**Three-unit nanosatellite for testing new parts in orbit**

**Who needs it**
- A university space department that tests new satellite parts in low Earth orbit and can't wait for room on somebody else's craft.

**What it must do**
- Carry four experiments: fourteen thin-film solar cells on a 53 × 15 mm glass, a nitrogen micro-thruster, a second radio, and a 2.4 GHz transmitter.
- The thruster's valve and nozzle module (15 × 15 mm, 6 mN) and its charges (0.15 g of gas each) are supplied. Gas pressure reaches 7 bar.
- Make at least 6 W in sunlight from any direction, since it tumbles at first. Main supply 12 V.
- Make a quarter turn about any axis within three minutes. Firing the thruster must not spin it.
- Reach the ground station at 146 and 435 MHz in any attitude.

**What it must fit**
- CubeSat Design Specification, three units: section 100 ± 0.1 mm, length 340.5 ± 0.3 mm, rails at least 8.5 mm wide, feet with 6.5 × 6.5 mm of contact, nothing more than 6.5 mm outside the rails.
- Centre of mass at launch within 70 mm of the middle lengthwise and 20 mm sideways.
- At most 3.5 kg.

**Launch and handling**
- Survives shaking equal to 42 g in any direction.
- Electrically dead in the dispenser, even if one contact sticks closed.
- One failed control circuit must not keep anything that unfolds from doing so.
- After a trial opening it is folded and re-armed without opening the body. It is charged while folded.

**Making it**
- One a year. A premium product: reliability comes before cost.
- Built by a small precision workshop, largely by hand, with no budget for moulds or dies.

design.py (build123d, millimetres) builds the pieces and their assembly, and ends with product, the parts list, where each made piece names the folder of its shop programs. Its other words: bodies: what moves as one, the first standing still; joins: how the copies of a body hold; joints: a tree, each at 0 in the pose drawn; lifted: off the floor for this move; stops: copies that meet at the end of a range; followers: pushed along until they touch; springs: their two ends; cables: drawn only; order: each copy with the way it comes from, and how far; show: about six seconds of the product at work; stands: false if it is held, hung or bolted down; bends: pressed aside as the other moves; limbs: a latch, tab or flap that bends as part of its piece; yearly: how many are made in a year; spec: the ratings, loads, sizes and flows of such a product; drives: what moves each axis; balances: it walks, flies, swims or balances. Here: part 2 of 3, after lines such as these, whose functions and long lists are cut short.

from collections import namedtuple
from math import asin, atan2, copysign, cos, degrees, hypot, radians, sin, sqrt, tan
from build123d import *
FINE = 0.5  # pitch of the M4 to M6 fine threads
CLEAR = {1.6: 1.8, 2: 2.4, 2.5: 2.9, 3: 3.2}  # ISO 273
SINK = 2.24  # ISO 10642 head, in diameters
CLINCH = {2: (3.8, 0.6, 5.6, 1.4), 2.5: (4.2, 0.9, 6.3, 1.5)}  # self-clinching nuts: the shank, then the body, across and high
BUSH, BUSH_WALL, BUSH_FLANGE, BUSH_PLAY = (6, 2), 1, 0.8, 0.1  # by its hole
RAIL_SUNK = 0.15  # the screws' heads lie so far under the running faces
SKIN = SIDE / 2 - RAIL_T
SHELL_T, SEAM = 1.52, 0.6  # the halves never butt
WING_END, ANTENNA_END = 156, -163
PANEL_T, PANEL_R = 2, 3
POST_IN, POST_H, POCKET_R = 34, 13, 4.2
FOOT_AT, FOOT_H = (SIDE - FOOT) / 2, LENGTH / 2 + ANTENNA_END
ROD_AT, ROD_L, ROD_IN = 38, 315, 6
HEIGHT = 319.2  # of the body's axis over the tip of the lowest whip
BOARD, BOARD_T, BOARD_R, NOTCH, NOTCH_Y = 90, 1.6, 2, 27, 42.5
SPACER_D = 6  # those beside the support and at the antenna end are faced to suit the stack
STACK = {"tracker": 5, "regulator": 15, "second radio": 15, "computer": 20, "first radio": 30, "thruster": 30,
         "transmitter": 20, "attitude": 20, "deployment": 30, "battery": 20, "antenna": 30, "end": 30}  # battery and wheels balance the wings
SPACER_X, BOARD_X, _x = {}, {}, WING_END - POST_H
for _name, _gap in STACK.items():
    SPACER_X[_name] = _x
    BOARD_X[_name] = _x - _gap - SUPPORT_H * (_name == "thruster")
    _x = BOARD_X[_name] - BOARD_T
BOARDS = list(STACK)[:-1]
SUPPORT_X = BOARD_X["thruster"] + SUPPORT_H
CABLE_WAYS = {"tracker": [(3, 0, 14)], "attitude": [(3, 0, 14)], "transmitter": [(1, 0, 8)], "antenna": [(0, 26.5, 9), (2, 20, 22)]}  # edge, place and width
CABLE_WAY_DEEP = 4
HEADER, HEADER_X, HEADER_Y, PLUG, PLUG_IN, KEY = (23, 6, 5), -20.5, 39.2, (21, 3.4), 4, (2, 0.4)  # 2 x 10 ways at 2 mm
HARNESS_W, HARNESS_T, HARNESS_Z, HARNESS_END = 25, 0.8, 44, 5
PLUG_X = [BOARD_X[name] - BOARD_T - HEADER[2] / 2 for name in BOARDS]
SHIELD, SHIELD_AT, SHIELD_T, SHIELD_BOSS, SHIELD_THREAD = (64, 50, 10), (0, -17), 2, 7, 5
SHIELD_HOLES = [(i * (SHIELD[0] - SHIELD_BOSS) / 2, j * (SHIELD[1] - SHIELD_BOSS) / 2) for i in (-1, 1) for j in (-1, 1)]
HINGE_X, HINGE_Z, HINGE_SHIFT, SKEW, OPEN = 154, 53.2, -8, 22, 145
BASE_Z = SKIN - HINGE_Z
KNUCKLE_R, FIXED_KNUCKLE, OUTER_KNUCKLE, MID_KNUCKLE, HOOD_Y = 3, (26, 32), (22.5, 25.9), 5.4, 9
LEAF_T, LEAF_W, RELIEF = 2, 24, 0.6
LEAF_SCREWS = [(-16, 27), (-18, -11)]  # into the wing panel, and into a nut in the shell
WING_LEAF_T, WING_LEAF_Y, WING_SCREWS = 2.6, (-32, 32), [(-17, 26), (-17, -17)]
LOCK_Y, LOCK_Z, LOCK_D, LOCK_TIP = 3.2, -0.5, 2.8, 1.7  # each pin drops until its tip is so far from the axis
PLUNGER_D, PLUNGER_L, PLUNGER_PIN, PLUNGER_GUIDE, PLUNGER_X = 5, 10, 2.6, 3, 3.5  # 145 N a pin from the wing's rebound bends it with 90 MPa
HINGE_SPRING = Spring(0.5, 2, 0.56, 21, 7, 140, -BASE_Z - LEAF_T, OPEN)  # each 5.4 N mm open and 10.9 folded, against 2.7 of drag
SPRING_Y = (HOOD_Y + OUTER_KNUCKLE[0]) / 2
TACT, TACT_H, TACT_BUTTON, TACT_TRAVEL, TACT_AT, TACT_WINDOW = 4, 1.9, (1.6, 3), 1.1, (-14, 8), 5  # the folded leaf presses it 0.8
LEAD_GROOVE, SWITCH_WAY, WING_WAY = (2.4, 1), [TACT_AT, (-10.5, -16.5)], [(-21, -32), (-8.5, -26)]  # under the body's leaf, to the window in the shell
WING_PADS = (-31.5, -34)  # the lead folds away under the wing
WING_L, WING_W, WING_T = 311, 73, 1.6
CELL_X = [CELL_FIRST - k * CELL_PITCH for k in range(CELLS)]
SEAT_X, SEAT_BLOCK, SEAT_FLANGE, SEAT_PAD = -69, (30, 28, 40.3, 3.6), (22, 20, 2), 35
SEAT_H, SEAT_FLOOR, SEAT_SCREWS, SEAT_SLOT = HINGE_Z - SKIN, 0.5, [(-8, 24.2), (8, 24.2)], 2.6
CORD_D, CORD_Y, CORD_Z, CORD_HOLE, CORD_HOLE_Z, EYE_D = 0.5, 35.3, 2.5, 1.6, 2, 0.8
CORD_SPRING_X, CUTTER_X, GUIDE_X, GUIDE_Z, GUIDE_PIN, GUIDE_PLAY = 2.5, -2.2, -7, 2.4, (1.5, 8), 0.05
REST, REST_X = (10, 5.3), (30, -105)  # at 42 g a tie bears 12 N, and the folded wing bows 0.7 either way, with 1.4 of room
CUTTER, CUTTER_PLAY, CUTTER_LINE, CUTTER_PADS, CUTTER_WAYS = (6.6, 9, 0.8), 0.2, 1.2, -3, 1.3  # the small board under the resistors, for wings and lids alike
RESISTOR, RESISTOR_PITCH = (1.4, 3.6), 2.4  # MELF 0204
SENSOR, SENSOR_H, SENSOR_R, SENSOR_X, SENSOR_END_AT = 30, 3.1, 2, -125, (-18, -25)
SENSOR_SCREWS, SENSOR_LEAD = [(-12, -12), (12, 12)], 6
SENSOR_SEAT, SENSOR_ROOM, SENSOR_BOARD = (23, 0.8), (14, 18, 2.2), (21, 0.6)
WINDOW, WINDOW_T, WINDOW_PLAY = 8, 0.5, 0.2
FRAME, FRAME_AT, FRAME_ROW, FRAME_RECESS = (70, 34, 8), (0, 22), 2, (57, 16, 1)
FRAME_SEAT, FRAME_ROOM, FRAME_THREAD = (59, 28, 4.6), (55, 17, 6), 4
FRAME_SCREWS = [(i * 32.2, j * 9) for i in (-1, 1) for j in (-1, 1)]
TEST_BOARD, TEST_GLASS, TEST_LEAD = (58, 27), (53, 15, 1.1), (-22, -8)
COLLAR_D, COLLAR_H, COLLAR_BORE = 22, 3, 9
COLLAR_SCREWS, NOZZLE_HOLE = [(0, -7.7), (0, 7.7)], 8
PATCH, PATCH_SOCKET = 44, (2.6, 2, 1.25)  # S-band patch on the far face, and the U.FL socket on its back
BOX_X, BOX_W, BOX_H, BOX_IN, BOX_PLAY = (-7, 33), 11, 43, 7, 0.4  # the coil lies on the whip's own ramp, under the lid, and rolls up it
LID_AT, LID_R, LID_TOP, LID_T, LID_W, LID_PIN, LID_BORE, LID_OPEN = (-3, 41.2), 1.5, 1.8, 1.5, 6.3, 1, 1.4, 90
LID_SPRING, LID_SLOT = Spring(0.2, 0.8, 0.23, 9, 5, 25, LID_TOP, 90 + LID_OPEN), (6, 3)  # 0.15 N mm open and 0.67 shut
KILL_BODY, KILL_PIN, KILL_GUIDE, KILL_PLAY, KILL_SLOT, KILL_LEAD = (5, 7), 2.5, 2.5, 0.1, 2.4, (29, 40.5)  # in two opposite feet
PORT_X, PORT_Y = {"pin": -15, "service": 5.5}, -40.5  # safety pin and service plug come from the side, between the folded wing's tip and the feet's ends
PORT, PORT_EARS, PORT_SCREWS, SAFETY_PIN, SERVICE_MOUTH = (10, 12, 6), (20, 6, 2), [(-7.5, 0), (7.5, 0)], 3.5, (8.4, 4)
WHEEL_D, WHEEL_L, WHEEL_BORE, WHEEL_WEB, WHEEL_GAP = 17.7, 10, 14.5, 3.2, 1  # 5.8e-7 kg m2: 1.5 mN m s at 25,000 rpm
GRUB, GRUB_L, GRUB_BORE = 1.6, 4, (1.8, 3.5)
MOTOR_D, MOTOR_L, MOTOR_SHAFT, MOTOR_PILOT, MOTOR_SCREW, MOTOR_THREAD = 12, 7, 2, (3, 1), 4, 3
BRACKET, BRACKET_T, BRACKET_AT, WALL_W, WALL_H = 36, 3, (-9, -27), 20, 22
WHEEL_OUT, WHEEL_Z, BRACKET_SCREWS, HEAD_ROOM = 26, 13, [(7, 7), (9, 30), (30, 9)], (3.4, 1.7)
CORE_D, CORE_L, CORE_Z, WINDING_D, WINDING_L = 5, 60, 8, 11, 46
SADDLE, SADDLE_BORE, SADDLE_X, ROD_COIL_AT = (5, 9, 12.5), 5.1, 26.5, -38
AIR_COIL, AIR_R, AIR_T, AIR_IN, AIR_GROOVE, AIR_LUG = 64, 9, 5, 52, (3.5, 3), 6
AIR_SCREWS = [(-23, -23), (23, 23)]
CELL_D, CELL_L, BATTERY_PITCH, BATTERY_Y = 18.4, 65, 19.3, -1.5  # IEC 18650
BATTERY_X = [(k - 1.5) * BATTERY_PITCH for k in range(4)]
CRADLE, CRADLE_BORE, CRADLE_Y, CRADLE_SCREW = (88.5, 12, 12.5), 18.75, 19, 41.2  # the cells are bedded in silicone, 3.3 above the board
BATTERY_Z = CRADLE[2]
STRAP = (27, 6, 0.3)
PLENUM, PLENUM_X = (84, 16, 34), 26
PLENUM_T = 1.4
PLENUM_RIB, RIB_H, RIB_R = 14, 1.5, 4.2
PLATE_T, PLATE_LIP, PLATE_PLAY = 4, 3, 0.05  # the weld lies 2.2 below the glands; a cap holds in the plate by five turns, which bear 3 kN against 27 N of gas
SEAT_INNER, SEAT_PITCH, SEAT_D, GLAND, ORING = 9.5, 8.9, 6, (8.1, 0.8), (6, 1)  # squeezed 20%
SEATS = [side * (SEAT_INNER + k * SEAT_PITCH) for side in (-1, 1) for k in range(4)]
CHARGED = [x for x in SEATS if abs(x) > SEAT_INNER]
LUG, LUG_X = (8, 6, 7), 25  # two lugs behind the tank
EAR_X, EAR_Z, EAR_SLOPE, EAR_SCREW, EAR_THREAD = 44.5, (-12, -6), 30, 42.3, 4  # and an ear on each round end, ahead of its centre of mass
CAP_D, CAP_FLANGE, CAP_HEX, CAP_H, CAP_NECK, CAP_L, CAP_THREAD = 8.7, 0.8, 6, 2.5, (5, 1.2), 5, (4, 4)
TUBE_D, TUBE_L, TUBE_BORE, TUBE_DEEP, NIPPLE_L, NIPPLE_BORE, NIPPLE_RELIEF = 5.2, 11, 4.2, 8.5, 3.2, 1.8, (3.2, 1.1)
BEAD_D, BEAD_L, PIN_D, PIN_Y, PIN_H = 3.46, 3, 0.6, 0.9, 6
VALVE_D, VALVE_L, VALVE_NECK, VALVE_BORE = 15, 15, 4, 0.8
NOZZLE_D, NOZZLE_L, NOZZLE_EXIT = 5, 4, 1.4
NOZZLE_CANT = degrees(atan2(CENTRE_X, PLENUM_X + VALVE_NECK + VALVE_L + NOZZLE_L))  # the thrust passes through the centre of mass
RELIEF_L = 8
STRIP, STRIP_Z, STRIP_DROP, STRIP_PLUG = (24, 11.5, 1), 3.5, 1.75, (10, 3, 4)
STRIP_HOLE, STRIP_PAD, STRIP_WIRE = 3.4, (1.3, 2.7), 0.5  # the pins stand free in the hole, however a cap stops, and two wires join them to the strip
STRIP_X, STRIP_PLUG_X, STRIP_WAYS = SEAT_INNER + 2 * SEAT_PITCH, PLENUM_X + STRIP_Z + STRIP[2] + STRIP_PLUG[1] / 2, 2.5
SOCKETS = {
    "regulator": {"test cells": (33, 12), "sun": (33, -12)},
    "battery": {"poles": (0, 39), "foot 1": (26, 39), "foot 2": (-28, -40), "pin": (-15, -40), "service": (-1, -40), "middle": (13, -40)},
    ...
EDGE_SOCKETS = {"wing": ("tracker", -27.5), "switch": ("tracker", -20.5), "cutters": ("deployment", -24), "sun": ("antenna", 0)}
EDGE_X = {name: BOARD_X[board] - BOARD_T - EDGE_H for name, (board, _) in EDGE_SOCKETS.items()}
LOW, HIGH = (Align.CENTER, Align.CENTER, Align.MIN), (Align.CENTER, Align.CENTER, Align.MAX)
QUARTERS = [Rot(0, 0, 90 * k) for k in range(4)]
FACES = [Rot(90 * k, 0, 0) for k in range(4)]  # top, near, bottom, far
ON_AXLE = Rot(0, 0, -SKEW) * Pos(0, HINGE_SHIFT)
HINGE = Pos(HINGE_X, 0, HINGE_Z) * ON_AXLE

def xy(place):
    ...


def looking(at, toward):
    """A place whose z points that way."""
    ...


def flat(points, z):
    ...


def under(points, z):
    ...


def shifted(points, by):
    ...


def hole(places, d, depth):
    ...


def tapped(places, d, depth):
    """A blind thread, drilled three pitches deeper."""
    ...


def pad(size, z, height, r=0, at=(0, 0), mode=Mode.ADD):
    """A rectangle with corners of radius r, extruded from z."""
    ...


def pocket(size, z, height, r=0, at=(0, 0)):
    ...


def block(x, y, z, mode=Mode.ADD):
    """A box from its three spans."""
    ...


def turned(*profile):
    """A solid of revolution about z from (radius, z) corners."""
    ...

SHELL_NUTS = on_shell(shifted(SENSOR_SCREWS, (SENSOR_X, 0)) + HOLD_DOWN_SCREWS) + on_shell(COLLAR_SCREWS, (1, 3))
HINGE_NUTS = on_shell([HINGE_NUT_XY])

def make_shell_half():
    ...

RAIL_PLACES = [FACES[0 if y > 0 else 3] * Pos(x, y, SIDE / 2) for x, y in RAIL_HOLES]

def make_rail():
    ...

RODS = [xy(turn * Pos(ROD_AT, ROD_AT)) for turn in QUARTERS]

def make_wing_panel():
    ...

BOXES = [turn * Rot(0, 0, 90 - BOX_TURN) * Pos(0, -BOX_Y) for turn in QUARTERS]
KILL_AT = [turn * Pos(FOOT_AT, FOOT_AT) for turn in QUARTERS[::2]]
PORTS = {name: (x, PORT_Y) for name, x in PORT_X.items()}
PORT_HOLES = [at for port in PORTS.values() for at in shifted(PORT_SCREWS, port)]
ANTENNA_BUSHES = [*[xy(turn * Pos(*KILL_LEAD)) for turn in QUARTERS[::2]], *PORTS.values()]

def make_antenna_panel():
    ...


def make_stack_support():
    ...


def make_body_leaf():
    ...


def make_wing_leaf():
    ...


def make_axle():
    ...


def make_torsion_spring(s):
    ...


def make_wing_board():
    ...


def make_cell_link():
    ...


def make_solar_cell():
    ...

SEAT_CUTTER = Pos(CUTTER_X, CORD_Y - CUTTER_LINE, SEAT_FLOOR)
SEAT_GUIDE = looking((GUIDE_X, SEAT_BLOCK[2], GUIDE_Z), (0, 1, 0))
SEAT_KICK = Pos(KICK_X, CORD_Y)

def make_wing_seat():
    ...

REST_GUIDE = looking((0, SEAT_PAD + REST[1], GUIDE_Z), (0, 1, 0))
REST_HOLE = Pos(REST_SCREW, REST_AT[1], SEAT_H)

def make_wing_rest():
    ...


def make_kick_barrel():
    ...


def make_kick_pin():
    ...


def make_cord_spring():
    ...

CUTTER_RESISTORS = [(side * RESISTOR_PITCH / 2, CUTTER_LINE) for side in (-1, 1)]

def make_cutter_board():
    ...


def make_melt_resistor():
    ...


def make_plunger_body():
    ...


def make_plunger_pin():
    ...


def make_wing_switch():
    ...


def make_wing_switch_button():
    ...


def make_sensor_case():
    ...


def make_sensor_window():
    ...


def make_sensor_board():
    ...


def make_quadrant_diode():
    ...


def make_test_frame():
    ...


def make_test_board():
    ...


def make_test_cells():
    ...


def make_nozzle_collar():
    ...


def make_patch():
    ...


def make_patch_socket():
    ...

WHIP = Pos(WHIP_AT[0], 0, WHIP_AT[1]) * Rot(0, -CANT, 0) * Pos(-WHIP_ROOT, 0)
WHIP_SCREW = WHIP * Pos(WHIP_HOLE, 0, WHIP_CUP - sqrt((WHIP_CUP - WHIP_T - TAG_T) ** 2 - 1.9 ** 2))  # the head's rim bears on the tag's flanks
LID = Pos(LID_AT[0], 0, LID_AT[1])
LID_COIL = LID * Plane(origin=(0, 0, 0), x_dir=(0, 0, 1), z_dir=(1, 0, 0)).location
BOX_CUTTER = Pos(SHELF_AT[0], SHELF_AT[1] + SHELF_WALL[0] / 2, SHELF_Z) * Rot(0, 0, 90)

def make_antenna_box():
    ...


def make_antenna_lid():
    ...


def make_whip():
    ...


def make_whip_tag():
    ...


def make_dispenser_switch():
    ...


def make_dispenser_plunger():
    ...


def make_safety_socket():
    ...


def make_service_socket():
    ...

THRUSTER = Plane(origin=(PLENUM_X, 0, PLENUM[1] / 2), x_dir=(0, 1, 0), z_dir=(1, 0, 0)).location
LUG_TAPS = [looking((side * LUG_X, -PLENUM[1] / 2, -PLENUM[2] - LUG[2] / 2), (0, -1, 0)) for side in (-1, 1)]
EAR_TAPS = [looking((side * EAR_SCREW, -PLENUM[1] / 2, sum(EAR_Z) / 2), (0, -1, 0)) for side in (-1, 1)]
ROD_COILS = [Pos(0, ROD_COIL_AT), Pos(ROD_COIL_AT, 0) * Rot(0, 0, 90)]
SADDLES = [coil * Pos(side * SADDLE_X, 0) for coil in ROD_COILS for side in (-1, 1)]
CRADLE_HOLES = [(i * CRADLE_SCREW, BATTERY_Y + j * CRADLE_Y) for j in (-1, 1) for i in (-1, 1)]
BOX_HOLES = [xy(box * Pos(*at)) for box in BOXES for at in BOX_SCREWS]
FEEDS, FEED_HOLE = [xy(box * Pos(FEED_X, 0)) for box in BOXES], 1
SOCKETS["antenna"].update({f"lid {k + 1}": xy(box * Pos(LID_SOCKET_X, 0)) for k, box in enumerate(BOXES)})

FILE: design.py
BOARD_HOLES = {
    "battery": [(at, 2.7) for at in CRADLE_HOLES],
    "attitude": [*[(at, 2.7) for at in shifted(BRACKET_SCREWS, BRACKET_AT)], *[(at, 2.2) for at in [*map(xy, SADDLES), *AIR_SCREWS]]],
    "thruster": [(xy(THRUSTER * tap), d) for taps, d in ((LUG_TAPS, 2.7), (EAR_TAPS, 2.2)) for tap in taps],
    **dict.fromkeys(("radio", "transmitter"), [(at, 2.2) for at in shifted(SHIELD_HOLES, SHIELD_AT)]),
    "antenna": [*[(at, 2.4) for at in BOX_HOLES], *[(at, FEED_HOLE) for at in FEEDS]],
}


def make_stack_board(kind=None):
    with BuildPart() as board:
        pad((BOARD, BOARD), 0, BOARD_T, BOARD_R)
        pocket((NOTCH, BOARD - 2 * NOTCH_Y), 0, BOARD_T, 1, (HEADER_X, BOARD / 2))
        for edge, place, width in CABLE_WAYS.get(kind, []):
            with BuildSketch(), Locations(QUARTERS[edge] * Pos(place, BOARD / 2)):
                RectangleRounded(width, 2 * CABLE_WAY_DEEP, 1)
            extrude(amount=BOARD_T, mode=Mode.SUBTRACT)
        hole(flat(RODS, BOARD_T), CLEAR[3], BOARD_T)
        for at, d in BOARD_HOLES.get(kind, []):
            hole([Pos(*at, BOARD_T)], d, BOARD_T)
    return board.part


def make_harness():
    with BuildPart() as harness:
        pad((PLUG_X[0] - PLUG_X[-1] + 2 * HARNESS_END, HARNESS_W), 0, HARNESS_T, BOARD_R, ((PLUG_X[0] + PLUG_X[-1]) / 2, 0))
    return harness.part


def make_bus_socket():
    mouth, middle = (HEADER[1] / 2 - PLUG_IN, HEADER[1] / 2), HEADER[2] / 2
    with BuildPart() as socket:
        pad(HEADER, 0, HEADER[2])
        block((-PLUG[0] / 2, PLUG[0] / 2), mouth, (middle - PLUG[1] / 2 + 0.02, middle + PLUG[1] / 2 - 0.02), Mode.SUBTRACT)  # the contacts grip
        block((-KEY[0] / 2, KEY[0] / 2), mouth, (middle, HEADER[2]), Mode.SUBTRACT)
    return socket.part


def make_bus_plug():
    height = HARNESS_Z - HARNESS_T - HEADER_Y - HEADER[1] / 2 + PLUG_IN
    with BuildPart() as plug:
        pad(PLUG[::-1], 0, height)
        block((-PLUG[1] / 2 - KEY[1], 0), (0.1 - KEY[0] / 2, KEY[0] / 2 - 0.1), (0, height))
    return plug.part


def make_shield():
    with BuildPart() as shield:
        pad(SHIELD, 0, SHIELD[2], 3)
        pocket((SHIELD[0] - 2 * SHIELD_T, SHIELD[1] - 2 * SHIELD_BOSS), 0, SHIELD[2] - SHIELD_T, 3.4)
        pocket((SHIELD[0] - 2 * SHIELD_BOSS, SHIELD[1] - 2 * SHIELD_T), 0, SHIELD[2] - SHIELD_T, 3.4)
        tapped(under(SHIELD_HOLES, 0), 2, SHIELD_THREAD)
    return shield.part


# ================================================================ Attitude module
MOTORS = [Plane(origin=(BRACKET_T, WHEEL_OUT, WHEEL_Z), x_dir=(0, 1, 0), z_dir=(1, 0, 0)).location,
          Plane(origin=(WHEEL_OUT, BRACKET_T, WHEEL_Z), x_dir=(1, 0, 0), z_dir=(0, 1, 0)).location,
          Pos(WHEEL_OUT, WHEEL_OUT, BRACKET_T)]
MOTOR_HOLES = [(-MOTOR_SCREW, 0), (MOTOR_SCREW, 0)]
GRUBS = [looking((side * WHEEL_D / 2, 0, WHEEL_L - WHEEL_WEB / 2), (side, 0, 0)) for side in (-1, 1)]


def make_wheel_bracket():
    wall = (WHEEL_OUT - WALL_W / 2, WHEEL_OUT + WALL_W / 2)
    with BuildPart() as bracket:
        block((0, BRACKET), (0, BRACKET), (0, BRACKET_T))
        block((0, BRACKET_T), wall, (0, WALL_H))
        block(wall, (0, BRACKET_T), (0, WALL_H))
        hole(MOTORS, MOTOR_PILOT[0], BRACKET_T)
        hole([motor * at for motor in MOTORS for at in flat(MOTOR_HOLES, 0)], CLEAR[1.6], BRACKET_T)
        hole([MOTORS[2] * at for at in under(MOTOR_HOLES, -BRACKET_T)], *HEAD_ROOM)
        hole(flat(BRACKET_SCREWS, BRACKET_T), 2.5, BRACKET_T)
    return bracket.part


def make_motor_stator():
    with BuildPart() as stator:
        Cylinder(MOTOR_D / 2, MOTOR_L, align=LOW)
        Cylinder(MOTOR_PILOT[0] / 2 - 0.02, MOTOR_PILOT[1], align=HIGH)
        hole([Pos(0, 0, MOTOR_L)], MOTOR_SHAFT + 0.02, MOTOR_L - 1)
        hole([Pos(0, 0, MOTOR_L - 1)], MOTOR_D - 1.5, 2)
        hole(under(MOTOR_HOLES, 0), 1.6, MOTOR_THREAD)
    return stator.part


def make_motor_rotor():
    r, magnet, top = MOTOR_SHAFT / 2 - 0.01, MOTOR_D / 2 - 1, WHEEL_GAP + WHEEL_L
    with BuildPart() as rotor:
        turned((0, 1.05), (r, 1.05), (r, MOTOR_L - 2.95), (magnet, MOTOR_L - 2.95), (magnet, MOTOR_L - 1.05), (r, MOTOR_L - 1.05),
               (r, top - 0.2), (r - 0.2, top), (0, top))
    return rotor.part


def make_flywheel():
    r, bore, web = WHEEL_D / 2, WHEEL_BORE / 2, WHEEL_L - WHEEL_WEB
    with BuildPart() as wheel:
        turned((bore, 0), (r - 0.3, 0), (r, 0.3), (r, WHEEL_L - 0.3), (r - 0.3, WHEEL_L), (MOTOR_SHAFT / 2, WHEEL_L), (MOTOR_SHAFT / 2, web), (bore, web))
        hole(GRUBS, GRUB, r)  # two set screws, opposed to keep the balance
        hole(GRUBS, *GRUB_BORE)
    return wheel.part


def make_coil_core():
    r = CORE_D / 2
    with BuildPart() as core:
        turned((0, 0), (r - 0.3, 0), (r, 0.3), (r, CORE_L - 0.3), (r - 0.3, CORE_L), (0, CORE_L))
    return core.part


def make_rod_winding():
    with BuildPart() as winding:
        Cylinder(WINDING_D / 2, WINDING_L)
        fillet(winding.edges().filter_by(GeomType.CIRCLE), 1)
        Cylinder(CORE_D / 2, WINDING_L, mode=Mode.SUBTRACT)
    return winding.part


def make_coil_saddle():
    with BuildPart() as saddle:
        pad(SADDLE, 0, SADDLE[2])
        chamfer(saddle.edges().filter_by(Axis.X).group_by(Axis.Z)[-1], 2)
        hole([looking((SADDLE[0] / 2, 0, CORE_Z), (1, 0, 0))], SADDLE_BORE, SADDLE[0])
        hole(under([(0, 0)], 0), 2, CORE_Z)
    return saddle.part


def air_winding(mode):
    with BuildSketch(Plane.XY.offset((AIR_T - AIR_GROOVE[1]) / 2)) as ring:
        RectangleRounded(AIR_COIL, AIR_COIL, AIR_R)
        RectangleRounded(AIR_COIL - 2 * AIR_GROOVE[0], AIR_COIL - 2 * AIR_GROOVE[0], AIR_R - AIR_GROOVE[0], mode=Mode.SUBTRACT)
    extrude(ring.sketch, amount=AIR_GROOVE[1], mode=mode)


def make_coil_former():
    with BuildPart() as former:
        with BuildSketch() as ring:
            Rectangle(AIR_IN, AIR_IN)
            with Locations(*AIR_SCREWS):
                Rectangle(AIR_LUG, AIR_LUG, mode=Mode.SUBTRACT)
            fillet(ring.vertices(), 2.2)
            opening = ring.sketch
            RectangleRounded(AIR_COIL, AIR_COIL, AIR_R)
            add(opening, mode=Mode.SUBTRACT)
        extrude(amount=AIR_T)
        air_winding(Mode.SUBTRACT)
        hole(flat(AIR_SCREWS, AIR_T), 2, AIR_T)
    return former.part


def make_air_winding():
    with BuildPart() as winding:
        air_winding(Mode.ADD)
    return winding.part


# ================================================================ Battery
CRADLE_BORES = flat([(-CRADLE_SCREW, 0), (CRADLE_SCREW, 0)], CRADLE[2])


def make_cradle():
    with BuildPart() as cradle:
        pad(CRADLE, 0, CRADLE[2])
        hole([looking((x, CRADLE[1] / 2, BATTERY_Z), (0, 1, 0)) for x in BATTERY_X], CRADLE_BORE, CRADLE[1])
        hole(CRADLE_BORES, CLEAR[2.5], CRADLE[2])
    return cradle.part


def make_battery_cell():
    r, top = CELL_D / 2, CELL_L - 1.2
    with BuildPart() as cell:
        turned((0, 0), (r - 0.4, 0), (r, 0.5), (r, top - 0.5), (r - 0.4, top), (3.3, top), (3.3, CELL_L), (0, CELL_L))
    return cell.part


def make_battery_strap():
    with BuildPart() as strap:
        pad(STRAP, 0, STRAP[2], 1.5)
    return strap.part


# ================================================================ Thruster
def stadium(inset, z, height, mode=Mode.ADD):
    with BuildSketch(Plane.XY.offset(z)) as outline:
        SlotOverall(PLENUM[0] - 2 * inset, PLENUM[1] - 2 * inset)
    extrude(outline.sketch, amount=height, mode=mode)


def make_plenum():
    r, centre, slope = PLENUM[1] / 2, (PLENUM[0] - PLENUM[1]) / 2, radians(EAR_SLOPE)
    inner, tangent = r - PLENUM_T, (centre + r * cos(slope), r * sin(slope))
    with BuildPart() as plenum:
        stadium(0, -PLATE_LIP, PLATE_LIP - PLENUM[2])
        with BuildSketch(Plane.XY.offset(EAR_Z[0])):
            Polygon((centre, -r), (EAR_X, -r), (EAR_X, tangent[1] - (EAR_X - tangent[0]) / tan(slope)), tangent, align=None)
            mirror(about=Plane.YZ)
        extrude(amount=EAR_Z[1] - EAR_Z[0])
        stadium(PLENUM_T, 0, -PLATE_T, Mode.SUBTRACT)
        with BuildSketch(Plane.XY.offset(-PLATE_T)):  # three bays, with a stiffening rib on each wall between them
            SlotOverall(PLENUM[0] - 2 * PLENUM_T, 2 * inner)
            with GridLocations(2 * PLENUM_RIB, 0, 2, 1):
                Rectangle(2 * RIB_R, PLENUM[1], mode=Mode.SUBTRACT)
                Rectangle(2 * RIB_R, 2 * (inner - RIB_H))
                with GridLocations(2 * RIB_R, 2 * (inner - RIB_R), 2, 2):
                    Circle(RIB_R)
        extrude(amount=PLATE_T + PLENUM_T - PLENUM[2], mode=Mode.SUBTRACT)
        for side in (-1, 1):
            pad(LUG, -PLENUM[2], -LUG[2], at=(side * LUG_X, (LUG[1] - PLENUM[1]) / 2))
        hole(LUG_TAPS, 2.5, LUG[1])
        tapped(EAR_TAPS, 2, EAR_THREAD)
    return plenum.part


PLATE_HOLES = [(x, 0) for x in (0, *SEATS)]


def make_closing_plate():
    with BuildPart() as plate:
        stadium(0, 0, -PLATE_LIP)
        stadium(PLENUM_T + PLATE_PLAY, 0, -PLATE_T)
        hole(flat(PLATE_HOLES, 0), SEAT_D, PLATE_T)
        hole(flat(PLATE_HOLES, 0), *GLAND)
    return plate.part


STUD = [(SEAT_D / 2 - 0.3, -CAP_L), (SEAT_D / 2, 0.3 - CAP_L), (SEAT_D / 2, -CAP_NECK[1]), (CAP_NECK[0] / 2, -CAP_NECK[1]), (CAP_NECK[0] / 2, 0), (CAP_D / 2, 0)]


def make_generator_cap():
    with BuildPart() as cap:
        turned((0, -CAP_L), *STUD, (CAP_D / 2, CAP_FLANGE), (0, CAP_FLANGE))
        with BuildSketch():
            RegularPolygon(CAP_HEX / 2, 6, major_radius=False)
        extrude(amount=CAP_H)
        hole([Pos(0, 0, CAP_H)], CAP_THREAD[0] - FINE, CAP_H + CAP_L)
        hole(under([(0, 0)], -CAP_L), *CAP_THREAD)
    return cap.part


def make_generator_tube():
    r, (neck, relief) = CAP_THREAD[0] / 2, NIPPLE_RELIEF
    with BuildPart() as tube:
        turned((TUBE_BORE / 2, -TUBE_L), (TUBE_D / 2, -TUBE_L), (TUBE_D / 2, 0), (neck / 2, 0), (neck / 2, relief), (r, relief), (r, NIPPLE_L - 0.3),
               (r - 0.3, NIPPLE_L), (NIPPLE_BORE / 2, NIPPLE_L), (NIPPLE_BORE / 2, TUBE_DEEP - TUBE_L), (TUBE_BORE / 2, TUBE_DEEP - TUBE_L))
    return tube.part


def make_gas_charge():
    with BuildPart() as charge:
        Cylinder(TUBE_BORE / 2 - 0.02, TUBE_DEEP, align=LOW)
    return charge.part


def feedthrough(pins):
    with Locations((0, 0, CAP_H)):
        Cylinder(BEAD_D / 2, BEAD_L, align=HIGH)
    with Locations(*pins):
        Cylinder(PIN_D / 2, PIN_H, align=LOW)


def make_feedthrough():
    with BuildPart() as seal:
        feedthrough([(0, -PIN_Y), (0, PIN_Y)])
    return seal.part


def make_pressure_sensor():
    with BuildPart() as sensor:
        feedthrough([xy(turn * Pos(PIN_Y, 0)) for turn in QUARTERS])
        pad((3, 1), 0, -CAP_L - TUBE_L)
    return sensor.part


def make_valve():
    r, top, head = VALVE_D / 2, VALVE_NECK + VALVE_L, VALVE_NECK + VALVE_L + NOZZLE_L
    with BuildPart() as valve:
        turned((0, -CAP_L), *STUD, (CAP_D / 2, VALVE_NECK), (r, VALVE_NECK), (r, top), (NOZZLE_D / 2, top), (NOZZLE_D / 2, head), (0, head))
        with Locations((0, 0, head)):
            Sphere(NOZZLE_D / 2)
            Sphere(VALVE_BORE, mode=Mode.SUBTRACT)
        hole([Pos(0, 0, head)], VALVE_BORE, head + CAP_L)
        with Locations(Pos(0, 0, head) * Rot(-NOZZLE_CANT, 0, 0)):
            Cone(VALVE_BORE / 8, NOZZLE_EXIT / 2, NOZZLE_D / 2, align=LOW, mode=Mode.SUBTRACT)
    return valve.part


def make_relief_valve():
    with BuildPart() as valve:
        turned((0, -CAP_L - RELIEF_L), (CAP_NECK[0] / 2, -CAP_L - RELIEF_L), (CAP_NECK[0] / 2, -CAP_L), *STUD, (CAP_D / 2, CAP_FLANGE), (0, CAP_FLANGE))
        with BuildSketch():
            RegularPolygon(CAP_HEX / 2, 6, major_radius=False)
        extrude(amount=CAP_H)
        hole([Pos(0, 0, CAP_H), *under([(0, 0)], -CAP_L - RELIEF_L)], 2 * VALVE_BORE, CAP_H)
    return valve.part


STRIP_HOLES = [(k * SEAT_PITCH, STRIP_DROP) for k in (-1, 0, 1)]


def make_igniter_strip():
    with BuildPart() as strip:
        pad(STRIP, 0, STRIP[2], 1)
        hole(flat(STRIP_HOLES, STRIP[2]), STRIP_HOLE, STRIP[2])
        hole(flat([(x + side * STRIP_PAD[0], y + STRIP_PAD[1]) for x, y in STRIP_HOLES for side in (-1, 1)], STRIP[2]), STRIP_WIRE, STRIP[2])
    return strip.part


def make_strip_connector():
    with BuildPart() as connector:
        pad(STRIP_PLUG, 0, STRIP_PLUG[2])
    return connector.part


# ================================================================ Standard parts
def shank(d, length, top=0):
    return [(0, -length), (0.38 * d, -length), (d / 2, 0.12 * d - length), (d / 2, top)]


def hex_socket(across, top, depth):
    with BuildSketch(Plane.XY.offset(top)) as key:
        RegularPolygon(across / 2, 6, major_radius=False)
    extrude(key.sketch, amount=-depth, mode=Mode.SUBTRACT)


def make_countersunk_screw(d, length):  # ISO 10642
    with BuildPart() as screw:
        turned(*shank(d, length, (1 - SINK) * d / 2), (SINK * d / 2, 0), (0, 0))
        hex_socket({2: 1.3, 2.5: 1.5}[d], 0, 0.44 * d)
    return screw.part


def make_cap_screw(d, length):  # ISO 4762
    r, key = {1.6: (1.5, 1.5), 2: (1.9, 1.5), 2.5: (2.25, 2)}[d]
    with BuildPart() as screw:
        turned(*shank(d, length), (r, 0), (r, 0.9 * d), (r - 0.1 * d, d), (0, d))
        hex_socket(key, d, 0.55 * d)
    return screw.part


def make_button_screw(length):  # ISO 7380 M2.5
    with BuildPart() as screw:
        turned(*shank(2.5, length), (2.35, 0), (2.35, 1.4), (0, 1.4))
        fillet(screw.edges().filter_by(GeomType.CIRCLE).sort_by(Axis.Z)[-1], 1.2)
        hex_socket(1.5, 1.4, 0.9)
    return screw.part


def make_tapping_screw(length):  # ISO 7049 ST2.2
    with BuildPart() as screw:
        turned(*shank(2.2, length), (2, 0), (2, 1.6), (0, 1.6))
        fillet(screw.edges().filter_by(GeomType.CIRCLE).sort_by(Axis.Z)[-1], 0.9)
        pocket((2, 0.4), 1.6, -0.9)
        pocket((0.4, 2), 1.6, -0.9)
    return screw.part


def make_set_screw():  # ISO 4026
    with BuildPart() as screw:
        turned(*shank(GRUB, GRUB_L), (0, 0))
        hex_socket(0.7, 0, 1)
    return screw.part


def make_nut(d):  # ISO 4032
    across, height = {2.5: (5, 2), 3: (5.5, 2.4)}[d]
    with BuildPart() as nut:
        with BuildSketch():
            RegularPolygon(across / 2, 6, major_radius=False)
            Circle(d / 2, mode=Mode.SUBTRACT)
        extrude(amount=height)
    return nut.part


def make_clinch_nut(d):
    neck, low, body, high = CLINCH[d]
    with BuildPart() as nut:
        turned((d / 2, -low), (neck / 2, -low), (neck / 2, 0), (body / 2, 0), (body / 2, high), (d / 2, high))
    return nut.part


def make_bush(d, length):
    bore, r, rim = d / 2 - BUSH_WALL, (d - BUSH_PLAY) / 2, d / 2 + BUSH_WALL
    with BuildPart() as bush:
        turned((bore, -length), (r, -length), (r, 0), (rim, 0), (rim, BUSH_FLANGE), (bore, BUSH_FLANGE))
    return bush.part


def make_rod():
    with BuildPart() as rod:
        turned(*shank(3, ROD_L), (0, 0))
    return rod.part


def make_spacer(length):
    with BuildPart() as spacer:
        Cylinder(SPACER_D / 2, length, align=LOW)
        hole([Pos(0, 0, length)], CLEAR[3], length)
    return spacer.part


def make_pin(d, length):  # ISO 2338
    with BuildPart() as pin:
        Cylinder(d / 2, length, align=LOW)
        chamfer(pin.edges().filter_by(GeomType.CIRCLE), 0.1)
    return pin.part


def make_o_ring():
    with BuildPart() as ring:
        Torus(sum(ORING) / 2, ORING[1] / 2)
    return ring.part


# ================================================================ Places
BODY = Pos(0, 0, HEIGHT)
SIDES = [BODY * face for face in FACES]
HALVES, INSIDE = SIDES[::2], Pos(0, 0, -SHELL_T) * Rot(180, 0, 0)


def level(x):
    """A place across the body, with z toward the antenna end."""
    return BODY * Plane(origin=(x, 0, 0), x_dir=(0, -1, 0), z_dir=(-1, 0, 0)).location


BELOW = {name: level(BOARD_X[name]) for name in BOARDS}
ON = {name: level(BOARD_X[name] - BOARD_T) for name in BOARDS}
WING_FACE = BODY * Plane(origin=(WING_END, 0, 0), x_dir=(0, 1, 0), z_dir=(1, 0, 0)).location
ANTENNA_FACE = level(ANTENNA_END)
HINGES = [side * HINGE for side in SIDES]
LEAVES = [hinge * Rot(0, OPEN, 0) for hinge in HINGES]
WINGS = [leaf * ON_AXLE.inverse() for leaf in LEAVES]
CELL_PLACES = [wing * face * Pos(x, 0) for wing in WINGS for face in (Pos(0, 0, WING_T), Rot(180, 0, 0)) for x in CELL_X]
PLUNGERS = [hinge * looking((PLUNGER_X, side * LOCK_Y, LOCK_Z), (-1, 0, 0)) for hinge in HINGES for side in (-1, 1)]
SPRINGS = [hinge * Pos(0, side * SPRING_Y) for hinge in HINGES for side in (-1, 1)]
TACTS = [hinge * Pos(*TACT_AT, BASE_Z) for hinge in HINGES]
SEAT_PLACES = [side * Pos(SEAT_X, 0, SKIN) * Rot(0, 0, turn) for side in SIDES for turn in (0, 180)]
SENSORS = [*[side * Pos(SENSOR_X, 0, SKIN) for side in SIDES], WING_FACE * Pos(*SENSOR_END_AT), ANTENNA_FACE]
TEST = WING_FACE * Pos(*FRAME_AT)
COLLAR, PATCH_PLACE = SIDES[1] * Pos(0, 0, SKIN), SIDES[3] * Pos(0, 0, SKIN)
RESTS = [side * Pos(x, 0, SKIN) * Rot(0, 0, turn) for side in SIDES for x in REST_X for turn in (0, 180)]
KICKS = [at * SEAT_KICK for at in SEAT_PLACES]
BOX_PLACES = [ON["antenna"] * box for box in BOXES]
CUTTERS = [*[at * SEAT_CUTTER for at in SEAT_PLACES], *[at * BOX_CUTTER for at in BOX_PLACES]]
KILLS = [ANTENNA_FACE * at for at in KILL_AT]
HARNESS = BODY * Pos(0, -HEADER_X, HARNESS_Z) * Rot(180, 0, 0)
RADIOS = ["second radio", "first radio", "transmitter"]
BRACKET_PLACE = ON["attitude"] * Pos(*BRACKET_AT)
WHEELS = [BRACKET_PLACE * motor for motor in MOTORS]
COILS_AT = [ON["attitude"] * coil * Pos(0, 0, CORE_Z) * Rot(0, 90, 0) for coil in ROD_COILS]
AIR_PLACE = BELOW["attitude"] * Pos(0, 0, -AIR_T)
PACK = ON["battery"] * Pos(0, BATTERY_Y, BATTERY_Z)
JET = ON["thruster"] * THRUSTER
SPACERS = {length: [level(SPACER_X[name]) * Pos(*at) for name in STACK if STACK[name] == length for at in RODS] for length in set(STACK.values())}

if __name__ == "__main__":
    shell, rail, support, rod, shield = make_shell_half(), make_rail(), make_stack_support(), make_rod(), make_shield()

    body_leaf, wing_leaf, axle, spring, wing = make_body_leaf(), make_wing_leaf(), make_axle(), make_torsion_spring(HINGE_SPRING), make_wing_board()
    cell, link, seat, plunger, plunger_pin = make_solar_cell(), make_cell_link(), make_wing_seat(), make_plunger_body(), make_plunger_pin()
    tact, button, case, window, sensor_board = make_wing_switch(), make_wing_switch_button(), make_sensor_case(), make_sensor_window(), make_sensor_board()
    box, lid, whip, lid_pin, kill, kill_pin = make_antenna_box(), make_antenna_lid(), make_whip(), make_pin(LID_PIN, BOX_W - 1), make_dispenser_switch(), make_dispenser_plunger()
    plain_board, radio_board, socket, plug = make_stack_board(), make_stack_board("radio"), make_bus_socket(), make_bus_plug()
    stator, rotor, flywheel, grub = make_motor_stator(), make_motor_rotor(), make_flywheel(), make_set_screw()
    core, winding, saddle, cradle, battery, strap = make_coil_core(), make_rod_winding(), make_coil_saddle(), make_cradle(), make_battery_cell(), make_battery_strap()
    cap, tube, charge, seal, ring = make_generator_cap(), make_generator_tube(), make_gas_charge(), make_feedthrough(), make_o_ring()
    strip, strip_plug, spacer = make_igniter_strip(), make_strip_connector(), {length: make_spacer(length) for length in SPACERS}
    flat_screw = {size: make_countersunk_screw(*size) for size in [(2, 5), (2, 6), (2, 8), (2.5, 5), (2.5, 8)]}
    cap_screw = {size: make_cap_screw(*size) for size in [(1.6, 3), (1.6, 5), (2, 4), (2, 5), (2, 6), (2.5, 5), (2.5, 6), (2.5, 30)]}
    wing_screw, tapping, nut = make_button_screw(4), make_tapping_screw(6.5), {d: make_nut(d) for d in (2.5, 3)}
    clinch_nut, bush, lid_spring, resistor = {d: make_clinch_nut(d) for d in CLINCH}, make_bush(*BUSH), make_torsion_spring(LID_SPRING), make_melt_resistor()
    cutter, cord_spring, guide, rest, quadrant = make_cutter_board(), make_cord_spring(), make_pin(*GUIDE_PIN), make_wing_rest(), make_quadrant_diode()
    kick, kick_pin, tag = make_kick_barrel(), make_kick_pin(), make_whip_tag()
    assembly = Compound(children=[
        WING_FACE * make_wing_panel(),  # Wing panel-1
        ANTENNA_FACE * make_antenna_panel(),  # Antenna panel-1
        *[half * shell for half in HALVES],  # Shell half
        *[half * at * INSIDE * clinch_nut[2] for half in HALVES for at in SHELL_NUTS],  # Shell nut
        *[half * at * INSIDE * clinch_nut[2.5] for half in HALVES for at in HINGE_NUTS],  # Hinge nut
        *[side * rail for side in SIDES],  # Rail
        *[side * at * Pos(0, 0, -RAIL_SUNK) * flat_screw[2, 6] for side in SIDES for at in RAIL_PLACES],  # Rail screw
        *[level(WING_END - POST_H + ROD_IN - ROD_L) * Pos(*at) * rod for at in RODS],  # Stack rod
        *[ANTENNA_FACE * Pos(*at) * nut[3] for at in RODS],  # Stack nut
        level(SUPPORT_X) * support,  # Stack support-1
        *[at * spacer[5] for at in SPACERS[5]],  # Spacer 5
        *[at * spacer[15] for at in SPACERS[15]],  # Spacer 15
        *[at * spacer[20] for at in SPACERS[20]],  # Spacer 20
        *[at * spacer[30] for at in SPACERS[30]],  # Spacer 30
        BELOW["tracker"] * make_stack_board("tracker"),  # Tracker board-1
        BELOW["regulator"] * plain_board,  # Regulator board-1
        BELOW["battery"] * make_stack_board("battery"),  # Battery board-1
        BELOW["attitude"] * make_stack_board("attitude"),  # Attitude board-1
        BELOW["computer"] * plain_board,  # Computer board-1
        BELOW["thruster"] * make_stack_board("thruster"),  # Thruster board-1
        *[BELOW[name] * radio_board for name in RADIOS[:2]],  # Transceiver board
        BELOW["deployment"] * plain_board,  # Deployment board-1
        BELOW["transmitter"] * make_stack_board("transmitter"),  # S-band board-1
        BELOW["antenna"] * make_stack_board("antenna"),  # Antenna board-1
        *[ON[name] * Pos(HEADER_X, HEADER_Y) * socket for name in BOARDS],  # Bus socket
        HARNESS * make_harness(),  # Harness-1
        *[HARNESS * Pos(x, 0, HARNESS_T) * plug for x in PLUG_X],  # Bus plug
        *[ON[name] * Pos(*SHIELD_AT) * shield for name in RADIOS],  # Radio shield
        *[BELOW[name] * at * cap_screw[2, 5] for name in RADIOS for at in under(shifted(SHIELD_HOLES, SHIELD_AT), 0)],  # Shield screw
        *[PACK * Pos(0, side * CRADLE_Y) * Rot(0, turn, 0) * Pos(0, 0, -BATTERY_Z) * cradle for turn in (0, 180) for side in (-1, 1)],  # Cell cradle
        *[PACK * looking((x, 0, 0), (0, 1 if x < 0 else -1, 0)) * Pos(0, 0, -CELL_L / 2) * battery for x in BATTERY_X],  # Battery cell
        *[PACK * Pos(i * BATTERY_PITCH, j * CELL_L / 2) * Rot(-90 * j, 0, 0) * strap for j in (-1, 1) for i in (-1, 1)],  # Battery strap
        *[BELOW["battery"] * at * cap_screw[2.5, 30] for at in under(CRADLE_HOLES, 0)],  # Cradle screw
        *[ON["battery"] * at * nut[2.5] for at in flat(CRADLE_HOLES, 2 * BATTERY_Z)],  # Cradle nut
        BRACKET_PLACE * make_wheel_bracket(),  # Wheel bracket-1
        *[BELOW["attitude"] * at * cap_screw[2.5, 5] for at in under(shifted(BRACKET_SCREWS, BRACKET_AT), 0)],  # Bracket screw
        *[at * stator for at in WHEELS],  # Motor stator
        *[at * rotor for at in WHEELS],  # Motor rotor
        *[at * Pos(0, 0, WHEEL_GAP) * flywheel for at in WHEELS],  # Flywheel
        *[at * Pos(0, 0, WHEEL_GAP) * g * Pos(0, 0, GRUB_L + (MOTOR_SHAFT - WHEEL_D) / 2 - 0.01) * grub for at in WHEELS for g in GRUBS],  # Wheel set screw
        *[wheel * at * cap_screw[1.6, 5] for wheel in WHEELS[:2] for at in under(MOTOR_HOLES, -BRACKET_T)],  # Motor screw
        *[WHEELS[2] * at * cap_screw[1.6, 3] for at in under(MOTOR_HOLES, HEAD_ROOM[1] - BRACKET_T)],  # Short motor screw
        *[at * Pos(0, 0, -CORE_L / 2) * core for at in COILS_AT],  # Coil core
        *[at * winding for at in COILS_AT],  # Rod winding
        *[ON["attitude"] * at * saddle for at in SADDLES],  # Coil saddle
        *[BELOW["attitude"] * at * Rot(180, 0, 0) * cap_screw[2, 6] for at in SADDLES],  # Saddle screw
        AIR_PLACE * make_coil_former(),  # Coil former-1
        AIR_PLACE * make_air_winding(),  # Air winding-1
        *[ON["attitude"] * at * cap_screw[2, 6] for at in flat(AIR_SCREWS, 0)],  # Former screw
        JET * make_plenum(),  # Plenum-1
        JET * make_closing_plate(),  # Closing plate-1
        *[JET * at * Pos(0, 0, BOARD_T) * cap_screw[2.5, 6] for at in LUG_TAPS],  # Plenum screw
        *[JET * at * Pos(0, 0, BOARD_T) * cap_screw[2, 5] for at in EAR_TAPS],  # Ear screw
        *[JET * at * ring for at in flat(PLATE_HOLES, -GLAND[1] / 2)],  # O-ring
        *[JET * Pos(x, 0) * cap for x in (*CHARGED, SEAT_INNER)],  # Generator cap
        *[JET * Pos(x, 0, -CAP_L) * tube for x in CHARGED],  # Generator tube
        *[JET * Pos(x, 0, -CAP_L - TUBE_L) * charge for x in CHARGED],  # Gas charge
        *[JET * Pos(x, 0) * seal for x in CHARGED],  # Igniter feedthrough
        JET * Pos(SEAT_INNER, 0) * make_pressure_sensor(),  # Pressure sensor-1
        JET * Pos(-SEAT_INNER, 0) * make_relief_valve(),  # Relief valve-1
        JET * make_valve(),  # Valve and nozzle-1
        *[JET * Pos(side * STRIP_X, -STRIP_DROP, STRIP_Z) * strip for side in (-1, 1)],  # Igniter strip
        *[ON["thruster"] * Pos(STRIP_PLUG_X, side * STRIP_X) * Rot(0, 0, 90) * strip_plug for side in (-1, 1)],  # Strip connector
        COLLAR * make_nozzle_collar(),  # Nozzle collar-1
        *[COLLAR * at * flat_screw[2, 6] for at in flat(COLLAR_SCREWS, COLLAR_H)],  # Collar screw
        PATCH_PLACE * Pos(0, 0, BOARD_T) * Rot(180, 0, 0) * make_patch(),  # Patch antenna-1
        PATCH_PLACE * Rot(180, 0, 0) * make_patch_socket(),  # Patch socket-1
        *[PATCH_PLACE * at * flat_screw[2, 5] for at in flat(COLLAR_SCREWS, BOARD_T)],  # Patch screw
        *[at * box for at in BOX_PLACES],  # Antenna box
        *[BELOW["antenna"] * at * tapping for at in under(BOX_HOLES, 0)],  # Box screw
        *[at * WHIP * whip for at in BOX_PLACES],  # Whip
        *[at * WHIP * tag for at in BOX_PLACES],  # Whip tag
        *[at * WHIP_SCREW * tapping for at in BOX_PLACES],  # Whip screw
        *[at * LID * Rot(0, -LID_OPEN, 0) * lid for at in BOX_PLACES],  # Antenna lid
        *[at * LID_COIL * lid_spring for at in BOX_PLACES],  # Lid spring
        *[at * cutter for at in CUTTERS],  # Cutter board
        *[board * at * resistor for board in CUTTERS for at in flat(CUTTER_RESISTORS, CUTTER[2])],  # Melt resistor
        *[at * LID * Rot(90, 0, 0) * Pos(0, 0, (1 - BOX_W) / 2) * lid_pin for at in BOX_PLACES],  # Lid pin
        *[at * kill for at in KILLS],  # Dispenser switch
        *[at * kill_pin for at in KILLS],  # Dispenser plunger
        ANTENNA_FACE * Pos(*PORTS["pin"]) * make_safety_socket(),  # Safety pin socket-1
        ANTENNA_FACE * Pos(*PORTS["service"]) * make_service_socket(),  # Service socket-1
        *[ANTENNA_FACE * at * cap_screw[2, 4] for at in flat(PORT_HOLES, PORT_EARS[2])],  # Socket screw
        *[at * case for at in SENSORS[:4]],  # Side sensor case
        *[at * case for at in SENSORS[4:]],  # End sensor case
        *[at * Pos(0, 0, SENSOR_H - WINDOW_T) * window for at in SENSORS],  # Sensor window
        *[at * Pos(0, 0, SENSOR_SEAT[1] - SENSOR_BOARD[1]) * sensor_board for at in SENSORS],  # Sensor board
        *[at * Pos(0, 0, SENSOR_SEAT[1]) * quadrant for at in SENSORS],  # Quadrant diode
        *[sensor * at * flat_screw[2, 6] for sensor in SENSORS[:4] for at in flat(SENSOR_SCREWS, SENSOR_H)],  # Side sensor screw
        *[sensor * at * flat_screw[2, 5] for sensor in SENSORS[4:] for at in flat(SENSOR_SCREWS, SENSOR_H)],  # End sensor screw
        TEST * make_test_frame(),  # Test cell frame-1
        TEST * Pos(0, 0, FRAME_SEAT[2]) * Rot(180, 0, 0) * make_test_board(),  # Test cell board-1
        TEST * Pos(0, FRAME_ROW, FRAME_SEAT[2]) * make_test_cells(),  # Test cells-1
        *[TEST * at * cap_screw[2, 6] for at in under(FRAME_SCREWS, -PANEL_T)],  # Frame screw
        *[at * bush for at in (TEST * under([TEST_LEAD], -PANEL_T)[0], *[ANTENNA_FACE * at for at in under(ANTENNA_BUSHES, -PANEL_T)])],  # Panel bush
        *[at * seat for at in SEAT_PLACES],  # Wing seat
        *[place * at * flat_screw[2, 5] for place in SEAT_PLACES for at in flat(SEAT_SCREWS, SEAT_FLANGE[2])],  # Seat screw
        *[at * SEAT_GUIDE * Rot(180, 0, 0) * guide for at in SEAT_PLACES],  # Cord pin
        *[at * looking((CORD_SPRING_X, CORD_Y, CORD_Z), (1, 0, 0)) * cord_spring for at in SEAT_PLACES],  # Cord spring
        *[at * kick for at in KICKS],  # Kick-off barrel
        *[at * kick_pin for at in KICKS],  # Kick-off pin
        *[at * rest for at in RESTS],  # Wing rest
        *[at * REST_GUIDE * Rot(180, 0, 0) * guide for at in RESTS],  # Rest pin
        *[at * REST_HOLE * flat_screw[2, 8] for at in RESTS],  # Rest screw
        *[at * body_leaf for at in HINGES],  # Body leaf
        *[hinge * Pos(*LEAF_SCREWS[0], BASE_Z + LEAF_T) * flat_screw[2.5, 8] for hinge in HINGES],  # Long leaf screw
        *[hinge * Pos(*LEAF_SCREWS[1], BASE_Z + LEAF_T) * flat_screw[2.5, 5] for hinge in HINGES],  # Leaf screw
        *[at * Rot(90, 0, 0) * axle for at in HINGES],  # Axle
        *[at * Rot(90 * side, 0, 0) * Pos(0, 0, FIXED_KNUCKLE[1]) * nut[2.5] for at in HINGES for side in (-1, 1)],  # Axle nut
        *[at * spring for at in SPRINGS],  # Hinge spring
        *[at * plunger for at in PLUNGERS],  # Lock plunger
        *[at * plunger_pin for at in PLUNGERS],  # Lock pin
        *[at * tact for at in TACTS],  # Wing switch
        *[at * button for at in TACTS],  # Wing switch button
        *[at * wing_leaf for at in LEAVES],  # Wing leaf
        *[at * wing for at in WINGS],  # Wing board
        *[leaf * at * wing_screw for leaf in LEAVES for at in flat(WING_SCREWS, WING_T)],  # Wing screw
        *[at * cell for at in CELL_PLACES],  # Solar cell
        *[at * link for at in CELL_PLACES],  # Cell link
    ])

# ================================================================ The product
def copies(name, first, count=1):
    """Names of count copies, from index first on."""
    return [f"{name}-{first + k + 1}" for k in range(count)]


def point(place, *at):
    return [round(v, 3) for v in (place * Pos(*(at or (0, 0, 0)))).position]


def way(place, *toward):
    return [round(v, 5) for v in (place * Pos(*toward)).position - place.position]


def put(names, place, toward=(0, 0, 1), travel=40):
    return {"put": names, "from": way(place, *toward), "travel": travel}


def first(*names):
    return {"put": list(names)}


def made(folder, material, finish, **more):
    return {"folder": folder, "material": material, "finish": finish, **more}


def bought(name, material, finish, grams, **more):
    return {"bought": name, "material": material, "finish": finish, "grams": grams, **more}


def thread(d, pitch, low, high, male=True, at=(0, 0)):
    return {"male": male, "d": d, "pitch": pitch, "from": [*at, low], "to": [*at, high]}


def lead(d, colour, *corners, bodies=()):
    """A cable through corners, each rounded to four diameters or as far as its two runs allow."""
    p, through = [Vector(c) for c in corners], []
    for k, (a, b) in enumerate(zip(p, p[1:])):
        run, body = b - a, bodies[k] if k < len(bodies) else "body"
        cut = min(4 * d, run.length / (2 if 0 < k < len(p) - 2 else 1.2))
        start, end = a + run.normalized() * cut * (k > 0), b - run.normalized() * cut * (k < len(p) - 2)
        for q in [start, end] if (end - start).length > 0.5 else [start]:
            through.append([body, [round(v, 2) for v in q], [round(v, 3) for v in run.normalized()]])
    return {"d": d, "finish": colour, "through": through}


SOCKET_H, LOOP_H = 4, 10  # leads loop down into their sockets
LANE = BOARD / 2 - CABLE_WAY_DEEP / 2  # they pass a board in its notch, where the shell's nuts can't reach them as it is closed
COAX_D, COAX_LANES = 1.3, {"first": (16.3, 12), "second": (18.2, 16)}  # laced along the back of the harness; each leaves it so far above the antenna board
COAX_Z = HARNESS_Z + COAX_D / 2 + 0.05


def lane(face, x, y, z=LANE):
    return point(SIDES[face], x, y, z)


def at_edge(face, socket, z=BOARD / 2 - 0.8):
    """The mouth of a socket that looks outward, or a place in front of it."""
    return lane(face, EDGE_X[socket], EDGE_SOCKETS[socket][1], z)


def in_groove(hinge, corners):
    return [point(hinge, *at, BASE_Z + LEAD_GROOVE[1] / 2) for at in corners]


def from_cutter(seat):
    """The lead stays low in its slot, under the cord that turns back."""
    return [point(seat * SEAT_CUTTER, 0, CUTTER_PADS, CUTTER[2]), point(seat, CUTTER_X, SEAT_BLOCK[1] + 1.5, 1.9), point(seat, CUTTER_X, SEAT_BLOCK[1] - 1, 1.1)]


def down_to_battery(socket, x, y, way_at):
    """From the antenna panel, through the notch in the antenna board."""
    return on_board("battery", socket, (x, y, 45), (x, y, 24), loop=16, way_at=way_at)


def on_board(board, socket, *corners, loop=LOOP_H, way_at=(0, 0)):
    at = shifted([SOCKETS[board][socket]], way_at)[0]
    return [*[point(ON[board], *c) for c in corners], point(ON[board], *at, loop), point(ON[board], *at, SOCKET_H)]


WHITE, RED, AMBER = "white plastic", "red plastic", "#b5773a plastic"
CORES, CORD = (-1, 1), "grey plastic"  # each stop lead is a pair of cores that bear the battery's current
OVER_RESISTORS = CUTTER[2] + RESISTOR[0] + CORD_D / 2
INNER_PAD, OUTER_PAD = CUTTER_WAYS / 2, 1.5 * CUTTER_WAYS  # each resistor lies between the inner and the outer pad of its side
CABLES = [
    *[lead(0.8, AMBER, point(WINGS[k], *WING_PADS, 0), point(WINGS[k], *WING_PADS, -3), point(at, -27, -37, 0), *in_groove(at, [(-26, -34.4), WING_WAY[1]]), at_edge(k, "wing"),
           bodies=[f"wing {k + 1}"]) for k, at in enumerate(HINGES)],
    *[lead(0.6, WHITE, *in_groove(at, [(TACT_AT[0] + 0.3, TACT_AT[1] - TACT / 2), SWITCH_WAY[1]]), at_edge(k, "switch")) for k, at in enumerate(HINGES)],
    *[lead(0.6, AMBER, *from_cutter(SEAT_PLACES[2 * k + 1]), point(SEAT_PLACES[2 * k + 1], CUTTER_X, 25, 0.5), at_edge(k, "cutters")) for k in range(4)],
    *[lead(0.6, AMBER, *from_cutter(SEAT_PLACES[2 * k]), point(SEAT_PLACES[2 * k], CUTTER_X, 22, 0.35), *[point(SEAT_PLACES[2 * k + 1], CUTTER_X, y, 0.35) for y in (14, 22.5)], at_edge(k, "cutters"))
      for k in range(4)],  # the other seat's lead is taped across the face, to the same plug
    *[lead(0.6, WHITE, lane(k, SENSOR_X, 0, SKIN + 0.2), lane(k, SENSOR_X - 5, 0, 46), lane(k, SENSOR_X - 5, 0, 40), lane(k, SENSOR_X - 1, 0, 40), lane(k, SENSOR_X - 1, 0, 47), at_edge(k, "sun", 47), at_edge(k, "sun"))
      for k in range(4)],
    lead(1, WHITE, point(SENSORS[4], 0, 0, 0.2), point(SENSORS[4], 0, 0, -11), lane(1, WING_END - 13, -3), *on_board("regulator", "sun", (LANE, -3, LOOP_H))),
    lead(1, WHITE, point(SENSORS[5], 0, 0, 0.2), point(SENSORS[5], 0, 0, -12), *on_board("antenna", "sun", (-15.5, -18, 20))),
    lead(1, WHITE, point(TEST, *TEST_LEAD, FRAME_SEAT[2] - BOARD_T), point(TEST, *TEST_LEAD, -11), lane(1, WING_END - 13, 3), *on_board("regulator", "test cells", (LANE, 3, LOOP_H))),
    *[lead(1.2, RED, *[point(ANTENNA_FACE * QUARTERS[2 * k], *at) for at in ((FOOT_AT - KILL_BODY[0] / 2, FOOT_AT, 2.8 + 0.7 * e), (37, FOOT_AT, 2.8 + 0.7 * e),
                                                                             (KILL_LEAD[0] - 0.7 * e, KILL_LEAD[1], 4 + 0.7 * e), (KILL_LEAD[0] - 0.7 * e, KILL_LEAD[1], -12))],
           *down_to_battery(f"foot {k + 1}", side * (26.5 - 0.7 * e), side * LANE, (-side * e, 0))) for k, side in enumerate((1, -1)) for e in CORES],
    *[lead(1.2, RED, *[point(ANTENNA_FACE, PORT_X["pin"] + 0.65 * e, PORT_Y + 0.65 * f, z) for z in (0, -12)],
           *down_to_battery("pin", PORT_X["pin"] - 1 + 1.3 * e + 0.65 * f, -LANE, (2.5 * e + 1.25 * f, 0))) for e in CORES for f in CORES],
    lead(2, WHITE, *[point(ANTENNA_FACE, *PORTS["service"], z) for z in (0, -12)], *down_to_battery("service", -11, -LANE, (0, 0))),
    *[lead(1.2, colour, point(PACK, i * BATTERY_PITCH, j * (CELL_L / 2 + STRAP[2]), 0), *on_board("battery", socket, (i * BATTERY_PITCH, SOCKETS["battery"][socket][1], BATTERY_Z), loop=BATTERY_Z, way_at=(i, 0)))
      for j, socket, colours in ((1, "poles", (RED, "black plastic")), (-1, "middle", (WHITE, WHITE))) for i, colour in zip((-1, 1), colours)],
    lead(0.4, AMBER, point(WHEELS[0], 0, MOTOR_D / 2, 0.5), point(WHEELS[0], 0, 12, 0.5), *on_board("attitude", "wheel x", loop=25)),
    lead(0.4, AMBER, point(WHEELS[1], MOTOR_D / 2, 0, 0.5), point(WHEELS[1], 13, 0, 0.5), *on_board("attitude", "wheel y", loop=WHEEL_Z)),
    lead(0.4, AMBER, point(WHEELS[2], MOTOR_D / 2, 0, 0.5), point(WHEELS[2], 12, 0, 0.5), *on_board("attitude", "wheel z", (29, -1, LOOP_H))),
    *[lead(0.6, RED, *on_board("attitude", name, (*xy(coil * Pos(end * 4 - 13, 0)), CORE_Z + WINDING_D / 2), (*xy(coil * Pos(end * 4 - 13, 0)), 19), loop=19, way_at=xy(turn * Pos(end, 0))))
      for name, coil, turn in zip(("rod x", "rod y"), ROD_COILS, QUARTERS) for end in (-1, 1)],
    *[lead(0.6, RED, *on_board("attitude", "air coil", (AIR_COIL / 2, y, -BOARD_T - AIR_T / 2), (LANE, y, -BOARD_T - AIR_T / 2), (LANE, y, LOOP_H), way_at=(0, end))) for y, end in ((3, -1), (5, 1))],
    *[lead(0.2, AMBER, point(JET, x, y, CAP_H - BEAD_L), point(JET, x, y, TUBE_DEEP - TUBE_L - CAP_L)) for x in CHARGED for y in (-0.4, 0.4)],  # the igniters' enamelled wires, held at both ends and clear of the bore
    *[lead(0.3, AMBER, point(JET, x, side * PIN_Y, PIN_H), point(JET, x + side * STRIP_PAD[0], side * PIN_Y, PIN_H + 1.5), *[point(JET, x + side * STRIP_PAD[0], STRIP_PAD[1], z) for z in (PIN_H + 1.5, STRIP_Z + STRIP[2])])
      for x in CHARGED for side in CORES],  # and from their pins to the strips
    lead(0.6, WHITE, *on_board("thruster", "valve", (38, -VALVE_D / 2, PLENUM[1] / 2), loop=PLENUM[1] / 2)),
    lead(0.6, WHITE, *on_board("thruster", "pressure", (PLENUM_X + PIN_H, SEAT_INNER + PIN_Y, PLENUM[1] / 2), loop=PLENUM[1] / 2)),
    *[lead(COAX_D, AMBER, *[point(ON[f"{name} radio"], *at) for at in ((*SOCKETS["radio"]["coax"], SOCKET_H), (*SOCKETS["radio"]["coax"], LOOP_H), (2, COAX_Z, LOOP_H), (-y, COAX_Z, LOOP_H))],
           *on_board("antenna", f"{name} coax", (-y, COAX_Z, high), (-2, COAX_Z, high), (15.5 - (high - 12) / 2, 41, high), loop=high)) for name, (y, high) in COAX_LANES.items()],
    lead(COAX_D, AMBER, *on_board("transmitter", "coax", (-LANE, 0, -BOARD_T - 3), (-LANE, 0, LOOP_H))[::-1], lane(3, -5, 0, 39), lane(3, 0, 0, 39), lane(3, 0, 0, SKIN - PATCH_SOCKET[2])),
